Our customers weld frames and brackets on perforated steel tables and lack a light clamp that presses work down onto the table.
We want a hand-tightened screw clamp that anchors in one table hole and reaches over the edge of the work.

1. Volume: 5,000 a year.
2. Table: holes 16 +0.2 mm on a 50 mm grid, rims chamfered, in steel plate 12 to 15 mm thick with a yield of 235 MPa. The underside can be reached. The plate must not be dented.
3. For light holding it must also mount on 3 to 6 mm sheet tops with the same holes.
4. It must take work from flat sheet up to 200 mm high, and press at least 65 mm in from the edge of work standing against the clamp.
5. Hold-down force: 2 kN, without slip or lasting bend, for at most 4 N m by hand. It must stay tight with the hand off.
6. Changing between low and 200 mm work must take under 5 seconds with one hand. Screw travel must be at least 40 mm.
7. The contact must settle on faces up to 10° out of parallel and not mark painted or aluminium work. Beside hot welds, nothing that melts may touch the work.
8. The grip must suit a gloved hand: 28 to 35 mm across at its widest and at least 100 mm long.
9. Mass: at most 0.9 kg. It must stow in a tray 340 x 140 x 40 mm with everything needed for mounting attached to it.
10. Surroundings: indoor workshop with spatter, grinding dust and some damp.

We are a workholding maker with sawing, turning, milling, broaching, press work and heat treatment in house. Regular suppliers cover forgings, castings, sheet metal, cold heading, plastic and rubber moulding, plating, painting and standard hardware.

**Design reasoning**

## What 2 kN at arm's length does

A welder will sometimes overtighten, so I size the clamp for 2.5 kN, a quarter above the brief. The foot will be wider than the column, so I put the screw axis 80 mm from the column's edge to keep the reach close to the table.

With a column 19 mm deep, the lever to its centre is 89.5 mm and the moment is 2,500 × 89.5 = 224 N m. That moment goes through the arm's grip, the column, the column's seat and the table anchor. It settles most of the design.

## Choosing the anchor, column and height setting

| Choice | Taken | Alternative | Why the alternative loses |
|---|---|---|---|
| Anchor | Flat foot bolted from below | Loose post that jams in the hole | At the brief's limits the rims take 2,000 × (65 + 8) / 12 = 12.2 kN each. At 235 MPa on a 16 mm width, that crushes 3.2 mm of rim. |
| Column | Flat bar, 19 x 7.5 mm | Round rod of equal bending strength | It needs 16.1 mm diameter, adds about 0.16 kg and lets the arm swing round. |
| Height | Sliding arm | Fixed arm, long screw | 200 mm at 3 mm a turn is 67 turns. |
| Arm lock | Arm tilts and grips | Cross pin in a row of holes | It needs a second hand. |

## Holding the foot down without hurting the table

The foot is a 31.5 mm plug. Under load it pivots on its far edge, 15.15 mm from the bolt after the chamfer. The bolt then sees 2,500 × (89.5 + 15.15) / 15.15 = 17.3 kN. An M10 bolt of class 8.8 tightened to 45 N m gives about 25 kN, so the bolt stays tight, though at full force only the far half of the foot bears on the table.

A stepped washer goes under the bolt's head. Its 15.9 mm shank centres the bolt in the hole, and its 24 mm flange presses on the plate with about 115 MPa (25 kN on 217 mm², before the rim's chamfer). The 30 mm bolt engages 13 mm on a 12 mm plate and 10 mm on 15 mm. For sheet tops the washer is turned over and becomes a 16 mm spacer, which leaves 11 to 8 mm engaged. It stows the same way, with the bolt's end 4.5 mm short of the rail.

The 16 mm spanner stows under the washer. A straight one held there would lie across the tray, and its 140 mm would leave a lever of about 80 mm, or 560 N for 45 N m. So the spanner is a 14 x 4 mm strip that runs back along the clamp, with a ring at one end and a bent tab at the other. The stowed bolt, finger-tight, holds the tab to the foot. By friction alone the strip could swing round the bolt, so a 4 mm nib on the tab enters a hole in the foot. The hole is on the side toward the work, which bears nothing at full force. With the palm's middle 150 mm from the bolt, 45 N m takes a firm pull of 300 N. The strip then sees 300 × 138 / 131 = 316 MPa beside the ring, and toughened C45 yields at about 490. The strip is solid and the spanner weighs 110 g. A long slot along its middle would save 20 g, but the two thin legs beside it would each bend by themselves and see about 780 MPa.

## A rail that fits a bored hole

The rail's edges are arcs of a 19 mm circle, so its seat can be a plain bored socket of 19.15 mm, turned in the same chucking as the plug's outside. The rail enters 19 mm. A 4 mm spring pin keeps it from turning or pulling out: 2,500 N over two pin sections, 15.3 mm² in all, is 163 MPa in shear. The pin also bridges about 5 mm between the flat rail and the round socket on each side, which adds 1,250 × 5 / 2 / 5.5 = 570 MPa in bending. The twist from a sloping face comes on top and must be worked out.

The section modulus is about 407 mm³, so the stress is 2,500 × 89.5 / 407 + 2,500 / 127 = 570 MPa. That rules out plain mild steel. I use 42CrMo4 profile with a hardened skin. Shallow flutes in the faces take metal from where bending stress is low.

The edge facing the screw carries teeth at 1.5 mm pitch, 0.3 mm deep. This edge is in tension, so the roots are round, R0.75. I estimate 990 MPa there against a skin yield of about 1,250.

## An arm that locks by tilting

The eye has 0.3 mm of play on the rail, so it slides when slack and tilts by about 0.8° under load. It then bears on two diagonal edges with 2,500 × 89.5 / 21 = 10.7 kN each. It locks if the lever exceeds the eye's length divided by twice the friction coefficient: 21 / (2 × 0.15) = 70 mm, and I have 89.5. The teeth add bite.

The eye's edges are estimated at 600 MPa once bedded in, above the yield of malleable iron (about 370). The arm is therefore cast steel, toughened to a yield of about 700 MPa but softer than the rail's teeth. Its wide flange faces the table, which is the side in tension.

## Screw, swivel and cap

The thread is Tr12 x 3. Its lead angle of 5.3° is below the friction angle of about 8.8°, so it stays where it is set. At 2 kN the thread needs 2,000 × 5.1 × tan 14.1° = 2.6 N m, and ball friction brings this to about 3 N m.

The worst bending comes fully advanced on a face sloping 10°: 2,500 × tan 10° × 48.7 / 60.3 + 44 = 400 MPa at the thread's root. That suits 42CrMo4 bar bought toughened, which yields at about 900 MPa.

A 7.5 mm ball turns in a steel pad whose lip is crimped behind it. The ball passes through the 9 mm nut bore, so the spindle is one piece. An HDPE cap snaps over the 19 mm pad and carries 2,500 / 260 = 9.6 MPa on the pad's 18.2 mm flat. It pulls off for hot work and leaves nickel-plated steel. Zinc would melt at about 420 °C; nickel lasts to about 1,450 °C. The plug and the rail, which the work can also touch, are nickel plated too, and the rail needs no oil against damp.

## Pieces and how they are made at 5,000 a year

| Piece | Material | Process | What it asks of the shape |
|---|---|---|---|
| Rail | 42CrMo4 | Sawn drawn profile, toothed, drilled, skin hardened, nickel plated | One section throughout; free end left softer for pressing the stop |
| Plug | 42CrMo4 | Turned, drilled, toughened, nickel plated | Socket and outside in one chucking |
| Arm | 42CrMo4 | Sand cast, eye milled and broached, boss threaded, toughened, painted | Flat parting, 2° draft |
| Spindle | 42CrMo4 | Turned from toughened 12 mm bright bar, blackened | No turned diameter above the thread's |
| Pad | C10C | Cold headed, nickel plated, crimped | Lip stands open until fitted |
| Pad cap | HDPE | Injection moulded | Bead low enough to strip off the core |
| Handle core | PP | Injection moulded, seat drilled | Even wall, drafted hollow |
| Handle grip | TPE | Moulded over the core | Grooves free in the pull |
| Washer | C45 | Turned, zinc plated | All diameters in one chucking |
| Spanner | C45 | Blanked, pierced, nib half-pierced, bent, toughened, zinc plated | Bend 1.5 times the thickness inside; no wall thinner than the strip |

The bolt (ISO 4017 M10 x 30, 8.8) and the spring pin (ISO 8752, 4 x 28) are bought.

## Order of assembly

1. Mould the grip over the core.
2. Run the spindle through the arm, ball first, and press the handle on its shank.
3. Grease the ball, fit the pad, crimp its lip and snap on the cap.
4. Slip the rail into the plug, with its teeth on the same side as the small hole in the foot, and drive in the pin.
5. Slide the arm on from the free end, then press the rail's edge out into a 2 mm bulge. The arm is now captive.
6. Lay the spanner's tab on the foot with its nib in the hole, then fit the washer and bolt.

## Check against the brief

1. **Volume, 5,000 a year:** met; every process suits it.
2. **Table:** the fit is met on 12 to 15 mm plate. Pressure under the washer is 115 MPa. Under the foot's far edge I estimate 190 MPa at 2.5 kN, to be tested.
3. **Sheet tops:** the mounting is met, with 8 mm engaged at worst. How much force a 3 mm sheet can bear isn't shown and has to be calculated. The washer doesn't centre the bolt there.
4. **Height and reach:** met. The opening is about 239 mm with the arm and the screw both fully back, and the pad reaches the table. Reach is 73.7 mm beside the plug and 80 mm beside the rail.
5. **Force, effort and staying tight:** strength is met by calculation at 2.5 kN on level faces, and effort is met at about 3 N m. On tall work with a sloping face the side force also bends the rail: sideways at 200 mm and 10°, 2,000 × tan 10° × 176 = 62 N m adds about 470 MPa across its thickness. Unless friction under the pad takes that force, the tooth roots yield, so the rail must grow thicker. The pressure under the foot's edge needs a sum for this case too, and both are to be tested. Slip of the arm and staying tight under hammering are to be tested.
6. **Height change and travel:** the 5 seconds are to be tested. Travel is met at 47 mm.
7. **Contact:** tilt is met at 16°, except in the last few millimetres before the backed-off stop. Beside hot welds the target is met with the cap pulled off: the pad, the plug and the rail, which the work can all touch, are nickel-plated steel. Marking is to be tested.
8. **Grip:** met at 31 mm across and 115 mm long.
9. **Mass and tray:** the tray is met at 302 x 131 x 31.5 mm with the arm slid in. The mass is 0.89 kg as drawn, too near the limit to be called met with casting tolerances. The bolt, the washer and the 16 mm spanner all stow on the clamp.
10. **Surroundings:** the steel is plated, blackened or painted, except in the arm's eye and thread; to be tested.

These weak spots remain:

- The arm locks by friction only above 21 / (2 × 89.5) = 0.12, so the rail must stay free of oil.
- A hard hand at 5 N m would make the tooth roots and the socket's mouth yield locally.
- The ball's seat is close to first yield at 2.5 kN.
- The pad is the backward stop, and forcing the screw there pulls it off. The spindle needs a stop of its own, which isn't in the model yet.
- Tops of 7 to 11 mm need packing washers.
- The stowed bolt's head stands 26 mm out from the foot.
- The mass leaves only about 10 g to spare, so an arm cast 7% too heavy would use it up. Some metal must come off the arm or the plug before release, and nearly 40 g more for each millimetre that the rail grows thicker.
- The spanner doesn't show its torque. If it is pulled with less than about 210 N, the foot can lift at 2.5 kN. The 300 N pull must be marked on it.
- Nickel guards the steel only while it is whole, so the bitten teeth, the pressed stop and the crimped lip may rust.

design.py (build123d, millimetres) builds the pieces and their assembly, and ends with product, the parts list, where each made piece names the folder of its shop programs. Its other words: bodies: what moves as one, the first standing still; joins: how the copies of a body hold; joints: a tree, each at 0 in the pose drawn; holds_by: the pair that keeps a setting, or hand, or load; stops: copies that meet at the end of a range; order: each copy with the way it comes from, and how far; show: about six seconds of the product at work; stands: false if it is held, hung or bolted down; mounted: what a wall, door or bench holds; set: formed after fitting; comes_out: pulls right out; slack: loose by nature, but captive; carries: the load of its use; yearly: how many are made in a year; spec: the ratings, loads, sizes and flows of such a product; lead: screwed in along its way.

FILE: design.py
"""Welding table bore clamp, 80 x 200. Each piece but the pin is built with z along the rail, toward the table."""
from math import degrees, radians, sqrt, tan

from build123d import *


THROAT, FORCE = 80, 2500

# Plug: z = 0 at its mouth; its flat foot stands on the table and is bolted from below
PLUG_D, PLUG_L = 31.5, 33.5
PLUG_CHAMFER, MOUTH_CHAMFER = 0.6, 0.5
SOCKET_D = 19.15  # slip fit on the rail's edges, so that the pin's holes can be lined up
SOCKET_L, SOCKET_R = 20, 0.8
PIN_D, PIN_Z, PIN_ANGLE = 4, 14, 45
PIN_L, PIN_WALL, PIN_SLOT = 28, 0.8, 0.5  # ISO 8752 spring pin, as fitted

# Bolt and stepped washer, for weld table 16: holes 16 +0.2 in a plate of 12 to 15. The washer's shank enters the hole
# from below and centres the bolt. Turned over, as it is stowed, the washer is the spacer for a thin top of 3 to 6.
BOLT_D, BOLT_PITCH, BOLT_AF, BOLT_HEAD = 10, 1.5, 16, 6.4  # ISO 4017 M10, class 8.8, tightened to 45 N m
BOLT_L = 30  # engages 13 on a plate of 12, 10 on 15 and 8 on 6
WASHER_BORE, WASHER_D, WASHER_T, WASHER_R, WASHER_CHAMFER = 10.5, 24, 5, 0.4, 0.4
WASHER_SHANK_D, WASHER_L = 15.9, 16

# Spanner: z = 0 at the plug's foot, where the stowed bolt holds its tab; the strip runs back behind the arm's eye
SPANNER_T, SPANNER_W, SPANNER_L = 4, 14, 196  # its length is from the foot to the ring's centre
SPANNER_Y, SPANNER_R = 22, 6  # the bend clears the plug's edge
SPANNER_PLAY, SPANNER_RING_D, SPANNER_TAB_D = 0.2, 28, 22
SPANNER_TAB_L, SPANNER_TAB_R = 17.4, 4  # from the bolt's axis to the tab's end
NIB_D, NIB_L, NIB_Y = 4, 2, -11.3  # half-pierced; it keeps the stowed spanner from turning
NIB_HOLE_D, NIB_HOLE_L = 4.1, 4  # in the plug's foot, with room for dust

# Rail: z = 0 at the plug's mouth
RAIL_W, RAIL_T, RAIL_L = 19, 7.5, 242
TENON_L = SOCKET_L - 1
RAIL_FACE, RAIL_EDGE = 17, 6.5
FLUTE_W, FLUTE_DEPTH = 11, 0.8
TOOTH_PITCH, TOOTH_DEPTH, TEETH, FIRST_TOOTH = 1.5, 0.3, 160, -1.5
TOOTH_R = 0.75
DENT_D, BULGE_D, BULGE_T, BULGE_TEETH = 7, 8, 5.4, 5
BULGE_Y, BULGE_Z = -7.5, 4.5 - RAIL_L

# Thread: ISO 2904 Tr12x3, right hand; the flats lie at the bottom of the grooves
SCREW_D, PITCH, FLANK = 12, 3, 15
SCREW_ROOT, SCREW_FLAT = 8.5, 1.03  # pitch diameter 10.25, class 7e
NUT_BORE, NUT_ROOT, NUT_FLAT = 9, 12.5, 1.03  # pitch diameter 10.75, high in class 7H to allow for the quench
NUT_SINK_D, NUT_SINK_ANGLE = 13, 120

# Arm: origin in the middle of its eye, parted at x = 0
REACH = THROAT + RAIL_W / 2
EYE_FRONT, EYE_L, EYE_RAKE = -15, 21, 1.5
EYE_BACK, EYE_T, FLANGE_W = 16, 14, 16
SLOT_W, SLOT_T, SLOT_R = 19.3, 7.8, 1.5  # the play lets the arm cock and bite
BEAD_W, RAMP_L = 9, 12
WEB_T, ARM_TIP = 5.5, 14
BUTTON_D, BUTTON_T, BUTTON_AT = 6, 8, (-63, 1)  # a round pad on both sides of the web
RIB_T = 5  # the least wall of a steel casting
BOSS_D, BOSS_L = 20, 16.5
CAST_DRAFT, EDGE_R, WEB_R = 2, 1.5, 2

# Spindle: z = 0 at the handle's face
THREAD_END, THREAD_CHAMFER = 55.5, 1.5
CONE_D, CONE_L, NECK_D = 8.3, 4.5, 4.8
BALL_D, BALL_Z = 7.5, 64
THREAD_START, RELIEF_L = -3, 5
SHANK_L, SHANK_LEAD = 60, 0.5  # reaches past the handle's waist
PILOT_L = 10  # plain end that leads the knurl into the handle
KNURL_L, KNURL_DEPTH = 36, 0.3  # its crests rise to about 12.3, but it is drawn plain

# Pad and cap: z = 0 at the ball's centre
CUP_D, CUP_Z = 10, 5
SEAT_D = BALL_D + 0.2  # as headed, greased
LIP_D, LIP_T, LIP_Z = 6.4, 1, -2.3
PAD_D, PAD_RIM, PAD_Z, PAD_R = 19, 1.2, 8.5, 0.4
CAP_D, CAP_L, CAP_FLOOR, CAP_R, CAP_DRAFT = 21.5, 5.5, 1.4, 0.8, 1.5
CAP_BEAD = 0.4

# Handle: z = 0 at its face; the corners of its outline and the ends of a strip are (radius, z)
HANDLE_R, HANDLE_L = 15.5, 115
NOSE, COLLAR, WAIST, SHOULDER, TAIL = (12, 0), (HANDLE_R, -8), (12.5, -45), (HANDLE_R, -51), (12.5, -HANDLE_L)
BLENDS = {NOSE: 2, COLLAR: 8, WAIST: 10, SHOULDER: 2, TAIL: 6}
STRIP_ENDS = ((4.2, -60), (3.5, -98.5))
OVAL_L, OVAL_W, OVAL_Z, OVAL_PITCH, OVALS = 10.5, 5.4, -22.5, 13.5, 3
GROOVE_W, GROOVE_DEPTH, GROOVE_PITCH = 1.2, 0.8, 5.7
GROOVE_SETS = ((-20, 4), (-63, 8))  # first z, count
ROWS = 4
RIB_PROUD = 0.2  # the ribs seat in pockets of the grip's mould
RIB_NECK, RIB_NECK_R, RIB_FLARE = 4.5, 11.5, 26
CORE_D, CORE_TAIL_D, CORE_L, CORE_FLOOR = 19, 16.5, 112, 3.5
HOLLOW_D, HOLLOW_END_D = 11, 8.8
DRILL_CONE = tan(radians(90 - 118 / 2))
BORE_D, BORE_SINK_D = SCREW_D - 0.1, 13  # press fit on the knurl, with a lead-in
BORE_L = SHANK_L - (BORE_D / 2 - SCREW_D / 2 + SHANK_LEAD) * DRILL_CONE

AXIS_H = PLUG_D / 2
ARM_X, HANDLE_X = -71.5, -113
HANDLE_TURN, BOLT_TURN = 60, 20
BALL_X = HANDLE_X + BALL_Z
SPINDLE_TURN = (HANDLE_X - ARM_X) / PITCH * 360 + 180  # its ridge lies in the nut's groove

OVERLAP = 0.3  # a cut runs this far past the face it opens
UP = (Align.CENTER, Align.CENTER, Align.MIN)
DOWN = (Align.CENTER, Align.CENTER, Align.MAX)
PIN_PLACE = Pos(0, 0, PIN_Z) * Rot(0, 0, -PIN_ANGLE) * Rot(0, 90, 0)


def rail_section():
    flute_r = FLUTE_W**2 / (8 * FLUTE_DEPTH) + FLUTE_DEPTH / 2
    edge_y = sqrt(RAIL_W**2 - RAIL_EDGE**2) / 2
    with BuildSketch() as section:
        with BuildLine():
            face = Polyline((RAIL_EDGE / 2, edge_y), (RAIL_T / 2, RAIL_FACE / 2),
                            (RAIL_T / 2, -RAIL_FACE / 2), (RAIL_EDGE / 2, -edge_y))
            mirror(face, Plane.YZ)
            edge = ThreePointArc((RAIL_EDGE / 2, edge_y), (0, RAIL_W / 2), (-RAIL_EDGE / 2, edge_y))
            mirror(edge, Plane.XZ)
        make_face()
        with PolarLocations(RAIL_T / 2 - FLUTE_DEPTH + flute_r, 2):
            Circle(flute_r, mode=Mode.SUBTRACT)
    return section.sketch


def rail_blank():
    with BuildPart() as rail:
        with BuildSketch(Plane.XY.offset(-RAIL_L)):
            add(rail_section())
        extrude(amount=RAIL_L + TENON_L)
        with Locations([(0, TOOTH_DEPTH - TOOTH_R - RAIL_W / 2, FIRST_TOOTH - i * TOOTH_PITCH) for i in range(TEETH)]):
            Cylinder(TOOTH_R, RAIL_T, rotation=(0, 90, 0), mode=Mode.SUBTRACT)
        with Locations(PIN_PLACE):
            Hole(PIN_D / 2)
    return rail.part


def make_rail():
    """Two punches squeeze the edge out into the arm's end stop."""
    spread = degrees((BULGE_TEETH - 1) * TOOTH_PITCH / (BULGE_D / 2))
    with BuildPart() as rail:
        add(rail_blank())
        with Locations(Location((0, BULGE_Y, BULGE_Z), (0, 90, 0))):
            Hole(DENT_D / 2)
            Cylinder(BULGE_D / 2, BULGE_T)
            with PolarLocations(BULGE_D / 2 - TOOTH_DEPTH + TOOTH_R, BULGE_TEETH, -90 - spread / 2, spread, endpoint=True):
                Hole(TOOTH_R)
    return rail.part


def make_plug():
    with BuildPart() as plug:
        Cylinder(PLUG_D / 2, PLUG_L, align=UP)
        chamfer(plug.edges().filter_by(GeomType.CIRCLE), PLUG_CHAMFER)
        Cylinder(SOCKET_D / 2, SOCKET_L, align=UP, mode=Mode.SUBTRACT)
        chamfer(plug.faces().sort_by(Axis.Z)[0].inner_wires()[0].edges(), MOUTH_CHAMFER)
        fillet(plug.edges().filter_by_position(Axis.Z, SOCKET_L - SOCKET_R, SOCKET_L + SOCKET_R), SOCKET_R)
        Hole(BOLT_D / 2)
        with Locations((0, NIB_Y, PLUG_L)):
            Cylinder(NIB_HOLE_D / 2, NIB_HOLE_L, align=DOWN, mode=Mode.SUBTRACT)
        with Locations(PIN_PLACE):
            Hole(PIN_D / 2)
    return plug.part


def thread_groove(root_d, open_d, flat):
    """One turn of a trapezoidal groove, starting on +x at z = 0."""
    root, mouth = root_d / 2, open_d / 2
    wide = flat + 2 * abs(mouth - root) * tan(radians(FLANK))
    with BuildPart() as groove:
        with BuildLine() as path:
            Helix(PITCH, PITCH, root)
        with BuildSketch(Plane.XZ):
            Polygon((root, -flat / 2), (mouth, -wide / 2), (mouth, wide / 2), (root, flat / 2), align=None)
        sweep(path=path.line, is_frenet=True)
    return groove.part


def cast_slab(outline, width, radius):
    """A side view of the arm, drafted both ways from the parting, with rounded edges."""
    with BuildPart() as slab:
        with BuildSketch(Plane.YZ):
            Polygon(*outline, align=None)
        extrude(amount=width / 2, taper=CAST_DRAFT)
        fillet(slab.edges().filter_by(lambda edge: abs(edge.center().X) > 0.1), radius)
        mirror(about=Plane.YZ)
    return slab.part


def arm_casting():
    """An eye and a tapered web, with a flange toward the table, a bead at the back and the boss at the tip."""
    front = [(-REACH, ARM_TIP / 2), (EYE_FRONT, EYE_L / 2), (EYE_BACK, EYE_L / 2)]
    back = [(min(y, EYE_BACK - EYE_RAKE), -z) for y, z in reversed(front)]
    inner = [(y, z - RIB_T) for y, z in reversed(front)]
    with BuildPart() as recess:
        with BuildSketch(Plane.YZ.offset(WEB_T / 2)):
            Polygon(*inner[1:], *[(y, -z) for y, z in inner[:0:-1]], align=None)
            offset(amount=OVERLAP, kind=Kind.INTERSECTION)
        extrude(amount=FLANGE_W / 2, taper=-2 * CAST_DRAFT)
        fillet(recess.edges() - recess.edges().group_by(Axis.X)[-1], WEB_R)
    with BuildPart() as boss:
        with Locations((0, -REACH)):
            Cylinder(BOSS_D / 2, BOSS_L + OVERLAP, rotation=(0, 0, -90))
        chamfer(boss.edges().filter_by(GeomType.CIRCLE), EDGE_R / 2)
        with BuildSketch(Plane.XZ.offset(REACH)):  # draft on its ends
            Trapezoid(BOSS_L, BOSS_D, 90 - CAST_DRAFT, rotation=90, align=(Align.CENTER, Align.MIN))
            mirror(about=Plane.YZ)
        extrude(amount=BOSS_D, both=True, mode=Mode.INTERSECT)
    with BuildPart() as arm:
        add(cast_slab(front + back, EYE_T, WEB_R))
        with BuildSketch():  # beyond the eye the back edge thins to a bead
            Polygon((EYE_T / 2, EYE_FRONT), (BEAD_W / 2, EYE_FRONT - RAMP_L), (BEAD_W / 2, -REACH),
                    (EYE_T, -REACH), (EYE_T, EYE_FRONT), align=None)
            mirror(about=Plane.YZ)
        extrude(amount=EYE_L, both=True, mode=Mode.SUBTRACT)
        add(cast_slab(front + inner, FLANGE_W, EDGE_R))
        add([recess.part, recess.part.mirror(Plane.YZ)], mode=Mode.SUBTRACT)
        with BuildSketch(Plane.YZ), Locations(BUTTON_AT):
            Circle(BUTTON_D / 2)
        extrude(amount=BUTTON_T / 2, both=True, taper=2 * CAST_DRAFT)
        add(boss.part)
    return arm.part


def make_arm():
    with BuildPart() as arm:
        add(arm_casting())
        with BuildSketch():
            RectangleRounded(SLOT_T, SLOT_W, SLOT_R)
        extrude(amount=EYE_L, both=True, mode=Mode.SUBTRACT)
        with Locations((0, -REACH)), Locations(Plane.XY.offset(BOSS_L / 2), Plane.YX.offset(BOSS_L / 2)):
            CounterSinkHole(NUT_BORE / 2, NUT_SINK_D / 2, BOSS_L, NUT_SINK_ANGLE)
        groove, turns = thread_groove(NUT_ROOT, NUT_BORE - OVERLAP, NUT_FLAT), round(BOSS_L / 2 / PITCH) + 1
        for turn in range(-turns, turns):
            add(Pos(0, -REACH, turn * PITCH) * groove, mode=Mode.SUBTRACT)
    return arm.part


def make_spindle():
    relief = THREAD_START - RELIEF_L
    with BuildPart() as spindle:
        with BuildSketch(Plane.XZ):
            Polygon((0, -SHANK_L), (SCREW_D / 2 - SHANK_LEAD, -SHANK_L), (SCREW_D / 2, 3 * SHANK_LEAD - SHANK_L),
                    (SCREW_D / 2, relief), (CONE_D / 2, relief), (CONE_D / 2, THREAD_START),
                    (SCREW_D / 2, THREAD_START + THREAD_CHAMFER), (SCREW_D / 2, THREAD_END - THREAD_CHAMFER), (CONE_D / 2, THREAD_END),
                    (NECK_D / 2, THREAD_END + CONE_L), (NECK_D / 2, BALL_Z), (0, BALL_Z), align=None)
        revolve(axis=Axis.Z)
        with Locations((0, 0, BALL_Z)):
            Sphere(BALL_D / 2)
        groove = thread_groove(SCREW_ROOT, SCREW_D + OVERLAP, SCREW_FLAT)
        for z in range(-2 * PITCH, round(THREAD_END) + 1, PITCH):
            add(Pos(0, 0, z) * groove, mode=Mode.SUBTRACT)
    return spindle.part


def pad_outline(lip_d):
    with BuildSketch(Plane.XZ) as half:
        Polygon((0, 0), (lip_d / 2, 0), (lip_d / 2, LIP_Z), (lip_d / 2 + LIP_T, LIP_Z), (CUP_D / 2, 0),
                (CUP_D / 2, CUP_Z), (PAD_D / 2, PAD_Z - PAD_RIM), (PAD_D / 2, PAD_Z), (0, PAD_Z), align=None)
        fillet(half.vertices().filter_by_position(Axis.X, CUP_D / 2, PAD_D), PAD_R)
        Circle(SEAT_D / 2, mode=Mode.SUBTRACT)
    return half.sketch


def make_pad(lip_d=LIP_D):
    """The lip stands open at the seat's diameter until it is crimped behind the ball."""
    with BuildPart() as pad:
        revolve(pad_outline(lip_d), Axis.Z)
    return pad.part


def make_cap():
    """A bead with a long lead-in snaps behind the pad's rim."""
    face, seat, bead = PAD_Z + CAP_FLOOR, PAD_D / 2, PAD_Z - PAD_RIM - CAP_BEAD / 2
    mouth = face - CAP_L
    with BuildPart() as cap:
        with BuildSketch(Plane.XZ):
            Polygon((0, PAD_Z), (seat, PAD_Z), (seat, bead), (seat - CAP_BEAD, bead), (seat, mouth),
                    (CAP_D / 2, mouth), (CAP_D / 2 - CAP_L * tan(radians(CAP_DRAFT)), face), (0, face), align=None)
        revolve(axis=Axis.Z)
        fillet(cap.edges().sort_by(Axis.Z)[-1], CAP_R)
    return cap.part


def handle_outline():
    with BuildSketch(Plane.XZ) as half:
        with BuildLine():
            Polyline(TAIL, (0, -HANDLE_L), (0, 0), NOSE, COLLAR, WAIST, SHOULDER)
            TangentArc(SHOULDER, TAIL, tangent=(0, -1))
        make_face()
        for corner, radius in BLENDS.items():
            fillet(half.vertices().sort_by_distance(corner)[0], radius)
    return half.sketch


def core_ribs():
    """One row of the ribs that come up through the grip and key it: a tapered strip and three ovals."""
    (wide, front), (narrow, rear) = STRIP_ENDS
    with BuildPart() as ribs:
        with BuildSketch(Plane.YZ):
            with BuildLine():
                left = Line((-wide, front), (-narrow, rear))
                right = Line((narrow, rear), (wide, front))
                TangentArc(left @ 1, right @ 0, tangent=left % 1)
                TangentArc(right @ 1, left @ 0, tangent=right % 1)
            make_face()
            with Locations((0, OVAL_Z)), GridLocations(0, OVAL_PITCH, 1, OVALS):
                SlotOverall(OVAL_L, OVAL_W, rotation=90)
        extrude(amount=HANDLE_R + 1)
        with BuildSketch():  # a dovetail keeps the root thin and holds the grip's edges down
            tip, spread = RIB_NECK_R + HANDLE_R, RIB_NECK / 2 + HANDLE_R * tan(radians(RIB_FLARE))
            Polygon((RIB_NECK, 0), (tip, 0), (tip, spread), (RIB_NECK_R, RIB_NECK / 2), (RIB_NECK, RIB_NECK / 2), align=None)
            mirror(about=Plane.XZ)
        extrude(amount=-HANDLE_L, mode=Mode.INTERSECT)
    return ribs.part


def core_outside():
    with BuildPart() as core:
        ribs = core_ribs()
        with PolarLocations(0, ROWS, 180 / ROWS):
            add(ribs)
        revolve(Pos(RIB_PROUD, 0) * handle_outline(), Axis.Z, mode=Mode.INTERSECT)
        Cone(CORE_TAIL_D / 2, CORE_D / 2, CORE_L, align=DOWN)
        fillet(core.edges().sort_by(Axis.Z)[0], CORE_FLOOR)
    return core.part


def core_hollow():
    with BuildPart() as hollow:
        Cone(HOLLOW_END_D / 2, HOLLOW_D / 2, CORE_L - CORE_FLOOR, align=DOWN)
    return hollow.part


def core_bore():
    """The hollow with its drilled seat; the shank's end bears on the drill's cone."""
    with BuildPart() as bore:
        add(core_hollow())
        with BuildSketch(Plane.XZ):
            Polygon((0, 0), (0, -BORE_L - BORE_D / 2 * DRILL_CONE), (BORE_D / 2, -BORE_L),
                    (BORE_D / 2, (BORE_D - BORE_SINK_D) / 2), (BORE_SINK_D / 2, 0), align=None)
        revolve(axis=Axis.Z)
    return bore.part


def make_handle_core():
    with BuildPart() as core:
        add(core_outside())
        add(core_bore(), mode=Mode.SUBTRACT)
    return core.part


def handle_outside():
    outline = handle_outline()
    cuts = [Plane.XY.offset(first - i * GROOVE_PITCH) for first, count in GROOVE_SETS for i in range(count)]
    crests = [outline.wire().intersect(cut).vertices().sort_by(Axis.X)[-1] for cut in cuts]
    with BuildPart() as handle:
        revolve(outline, Axis.Z)
        with BuildSketch(*[Plane.XZ.rotated((0, 0, 360 / ROWS * row)) for row in range(ROWS)]):
            with Locations([(crest.X - GROOVE_DEPTH, crest.Z) for crest in crests]):
                SlotOverall(3 * GROOVE_DEPTH, GROOVE_W, align=(Align.MIN, Align.CENTER))
        extrude(amount=HANDLE_R / 2, both=True, mode=Mode.SUBTRACT)
    return handle.part


def make_handle_grip():
    with BuildPart() as grip:
        add(handle_outside())
        add(core_outside(), mode=Mode.SUBTRACT)
    return grip.part


def make_pin():
    with BuildPart() as pin:
        with BuildSketch():
            Circle(PIN_D / 2)
            Circle(PIN_D / 2 - PIN_WALL, mode=Mode.SUBTRACT)
            Rectangle(PIN_SLOT, PIN_D, align=(Align.CENTER, Align.MIN), mode=Mode.SUBTRACT)
        extrude(amount=PIN_L / 2, both=True)
    return pin.part


def make_washer():
    with BuildPart() as washer:
        Cylinder(WASHER_D / 2, WASHER_T, align=UP)
        chamfer(washer.edges().filter_by(GeomType.CIRCLE), WASHER_CHAMFER)
        Cylinder(WASHER_SHANK_D / 2, WASHER_L, align=UP)
        root, end = washer.edges().filter_by(GeomType.CIRCLE).group_by(SortBy.RADIUS)[0].sort_by(Axis.Z)
        fillet(root, WASHER_R)
        chamfer(end, WASHER_CHAMFER)
        Hole(WASHER_BORE / 2)
    return washer.part


def make_spanner():
    """A bent strip with a ring for the bolt's head and a tab that the stowed bolt holds to the foot."""
    back = SPANNER_Y + SPANNER_T
    with BuildPart() as spanner:
        with BuildSketch(Plane.YZ) as side:
            Polygon((0, 0), (SPANNER_Y, 0), (SPANNER_Y, -SPANNER_L), (back, -SPANNER_L),
                    (back, SPANNER_T), (0, SPANNER_T), align=None)
            fillet(side.vertices().sort_by_distance((SPANNER_Y, 0))[0], SPANNER_R)
            fillet(side.vertices().sort_by_distance((back, SPANNER_T))[0], SPANNER_R + SPANNER_T)
        extrude(amount=SPANNER_W / 2, both=True)
        with Locations((0, SPANNER_Y + SPANNER_T / 2, -SPANNER_L)):
            Cylinder(SPANNER_RING_D / 2, SPANNER_T, rotation=(90, 0, 0))
        with BuildSketch():
            Circle(SPANNER_TAB_D / 2)
            with Locations((0, -SPANNER_TAB_L / 2)):
                RectangleRounded(SPANNER_W, SPANNER_TAB_L, SPANNER_TAB_R)
        extrude(amount=SPANNER_T)
        with Locations((0, NIB_Y, 0)):
            Cylinder(NIB_D / 2, NIB_L, align=DOWN)
        with Locations((0, NIB_Y, SPANNER_T)):  # the punch's mark behind the nib
            Cylinder(NIB_D / 2, NIB_L, align=DOWN, mode=Mode.SUBTRACT)
        Hole(WASHER_BORE / 2)
        with BuildSketch(Plane.XZ):
            with Locations((0, -SPANNER_L)):
                RegularPolygon((BOLT_AF + SPANNER_PLAY) / 2, 6, major_radius=False)
        extrude(amount=back + OVERLAP, both=True, mode=Mode.SUBTRACT)
    return spanner.part


def make_bolt():
    with BuildPart() as bolt:
        with BuildSketch():
            RegularPolygon(BOLT_AF / 2, 6, major_radius=False)
        extrude(amount=BOLT_HEAD)
        Cone(BOLT_AF / 2 + BOLT_HEAD * sqrt(3), 0.95 * BOLT_AF / 2, BOLT_HEAD, align=UP, mode=Mode.INTERSECT)
        Cylinder(BOLT_D / 2, BOLT_L, align=DOWN)
        chamfer(bolt.edges().sort_by(Axis.Z)[0], 0.4 * BOLT_PITCH)
    return bolt.part


def lying(x, y=0, turn=0):
    return Location((x, y, AXIS_H), (0, 90, turn))


if __name__ == "__main__":
    assembly = Compound(children=[
        lying(0) * make_rail(),  # Rail-1
        lying(0) * make_plug(),  # Plug-1
        lying(0) * PIN_PLACE * make_pin(),  # Spring pin-1
        lying(PLUG_L) * make_spanner(),  # Spanner-1
        lying(PLUG_L + SPANNER_T) * make_washer(),  # Washer-1
        lying(PLUG_L + SPANNER_T + WASHER_L, turn=BOLT_TURN) * make_bolt(),  # Bolt-1
        lying(ARM_X) * make_arm(),  # Arm-1
        lying(HANDLE_X, -REACH, SPINDLE_TURN) * make_spindle(),  # Spindle-1
        lying(BALL_X, -REACH) * make_pad(),  # Pad-1
        lying(BALL_X, -REACH) * make_cap(),  # Pad cap-1
        lying(HANDLE_X, -REACH, HANDLE_TURN) * make_handle_core(),  # Handle core-1
        lying(HANDLE_X, -REACH, HANDLE_TURN) * make_handle_grip(),  # Handle grip-1
    ])

# The arm runs from the bulge to the plug; the screw from the pad on the boss to the handle on the boss.
STOP_X = BULGE_Z + sqrt((BULGE_D / 2)**2 - (SLOT_W / 2 + BULGE_Y)**2)
SLIDE = [STOP_X + EYE_L / 2 - ARM_X, -EYE_L / 2 - ARM_X]
NUT_MOUTH_X = ARM_X + BOSS_L / 2 - (NUT_SINK_D - NUT_BORE) / 2 / tan(radians(NUT_SINK_ANGLE / 2))
LIP_X = BALL_X + LIP_Z * (CUP_D - NUT_BORE) / (CUP_D - LIP_D - 2 * LIP_T)
STROKE = [NUT_MOUTH_X - LIP_X, ARM_X - BOSS_L / 2 - HANDLE_X]
TURNS = [360 * mm / PITCH for mm in STROKE]
PAD_TILT = 16
ALONG, BACK = [1, 0, 0], [-1, 0, 0]
NUT_AT = [ARM_X, -REACH, AXIS_H]

product = {
    "name": "Welding table bore clamp 80 x 200",
    "yearly": 5000,
    "pieces": {
        "Rail": {"folder": "rail", "material": "alloy steel 42CrMo4", "finish": "nickel steel", "set": True},
        "Plug": {"folder": "plug", "material": "alloy steel 42CrMo4", "finish": "nickel steel"},
        "Arm": {"folder": "arm", "material": "alloy steel 42CrMo4", "finish": "black paint"},
        "Spindle": {"folder": "spindle", "material": "alloy steel 42CrMo4", "finish": "blackened steel"},
        "Pad": {"folder": "pad", "material": "cold-heading steel C10C", "finish": "nickel steel", "set": True},
        "Pad cap": {"folder": "pad_cap", "material": "HDPE", "finish": "#ff5f1f plastic"},
        "Handle core": {"folder": "handle_core", "material": "PP", "finish": "#fa7d4b plastic"},
        "Handle grip": {"folder": "handle_grip", "material": "TPE", "finish": "black rubber"},
        "Washer": {"folder": "washer", "material": "steel C45", "finish": "zinc steel"},
        "Spanner": {"folder": "spanner", "material": "steel C45", "finish": "zinc steel"},
        "Spring pin": {"bought": f"ISO8752 spring pin {PIN_D}x{PIN_L}", "material": "spring steel", "finish": "blackened steel"},
        "Bolt": {"bought": f"ISO4017 M{BOLT_D}x{BOLT_L} 8.8", "finish": "zinc steel"},
    },
    "bodies": {
        "post": ["Rail-1", "Plug-1", "Spring pin-1", "Spanner-1"],
        "bolt": ["Bolt-1", "Washer-1"],
        "arm": ["Arm-1"],
        "spindle": ["Spindle-1", "Handle core-1", "Handle grip-1"],
        "pad": ["Pad-1", "Pad cap-1"],
    },
    "joins": [
        ["Spring pin-1", "Rail-1", "press"],
        ["Spring pin-1", "Plug-1", "press"],
        ["Spindle-1", "Handle core-1", "press"],
        ["Handle grip-1", "Handle core-1", "overmould"],
        ["Pad cap-1", "Pad-1", "snap"],
    ],
    "joints": [
        {"name": "slide", "type": "slide", "on": "post", "moves": "arm", "at": [ARM_X, 0, AXIS_H], "axis": ALONG,
         "range": SLIDE, "holds_by": ["Arm-1", "Rail-1"]},  # it also cocks by about a degree to lock
        {"name": "screw", "type": "screw", "on": "arm", "moves": "spindle", "at": NUT_AT, "axis": ALONG,
         "pitch": PITCH, "range": TURNS},
        {"name": "swivel", "type": "ball", "on": "spindle", "moves": "pad", "at": [BALL_X, -REACH, AXIS_H], "axis": ALONG,
         "range": [-PAD_TILT, PAD_TILT], "slack": True},
        {"name": "bolt", "type": "screw", "on": "post", "moves": "bolt", "at": [PLUG_L, 0, AXIS_H], "axis": ALONG,
         "pitch": BOLT_PITCH, "range": [0, 360 * (BOLT_L - WASHER_L - SPANNER_T) / BOLT_PITCH], "comes_out": True},
    ],
    "stops": [
        {"joint": "slide", "at": SLIDE[0], "between": ["Arm-1", "Rail-1"]},
        {"joint": "slide", "at": SLIDE[1], "between": ["Arm-1", "Plug-1"]},
        {"joint": "screw", "at": TURNS[0], "between": ["Pad-1", "Arm-1"]},
        {"joint": "screw", "at": TURNS[1], "between": ["Handle core-1", "Arm-1"]},
    ],
    "order": [
        {"put": ["Arm-1"]},
        {"put": ["Spindle-1"], "from": BACK, "travel": 2 * BOSS_L + 5, "lead": PITCH, "at": NUT_AT},
        # The grip is moulded on the core, not pushed on
        {"group": "handle", "steps": [{"put": ["Handle core-1"]}, {"put": ["Handle grip-1"], "from": BACK, "travel": HANDLE_L}]},
        {"put": ["@handle"], "from": BACK, "travel": SHANK_L + 5},
        {"put": ["Pad-1"], "from": ALONG, "travel": BALL_D + 5},  # then its lip is crimped
        {"put": ["Pad cap-1"], "from": ALONG, "travel": CAP_L + 5},
        {"group": "post", "steps": [
            {"put": ["Rail-1"]},
            {"put": ["Plug-1"], "from": ALONG, "travel": SOCKET_L + 5},
            {"put": ["Spring pin-1"], "from": list(-Plane(lying(0) * PIN_PLACE).z_dir), "travel": PLUG_D + 5},
        ]},
        {"put": ["@post"], "from": ALONG, "travel": RAIL_L + ARM_X + EYE_L},  # then the end stop is staked
        {"put": ["Spanner-1"], "from": ALONG, "travel": SPANNER_L + 5},
        {"put": ["Washer-1"], "from": ALONG, "travel": WASHER_T + 5},
        {"put": ["Bolt-1"], "from": ALONG, "travel": BOLT_L + 5},
    ],
    "show": [
        {"move": {"slide": -130}, "seconds": 1.2},
        {"move": {"slide": 0}, "seconds": 1.2},
        {"move": {"screw": 2880}, "seconds": 3},
        {"move": {"swivel.tilt": 12}, "seconds": 0.6},
    ],
    "stands": False,
    "mounted": ["Plug-1"],
    "carries": [{"on": ["Pad cap-1"], "newtons": FORCE, "way": BACK}],
    "spec": {
        "size": [302, 131, 31.5],
        "grams": 890,
        "mates": [["Washer-1", "weld bolt 16", [PLUG_L + SPANNER_T + WASHER_T, 0, AXIS_H], BACK], ["Plug-1", "M10"]],
        "work": [{"drive": "screw", "by": "hand", "out": "screw", "travel": STROKE[1] - STROKE[0], "newtons": FORCE}],
        "loads": [{"on": "Pad cap-1", "newtons": FORCE, "way": BACK}, {"joint": "screw", "newton_metres": 4}],
    },
}
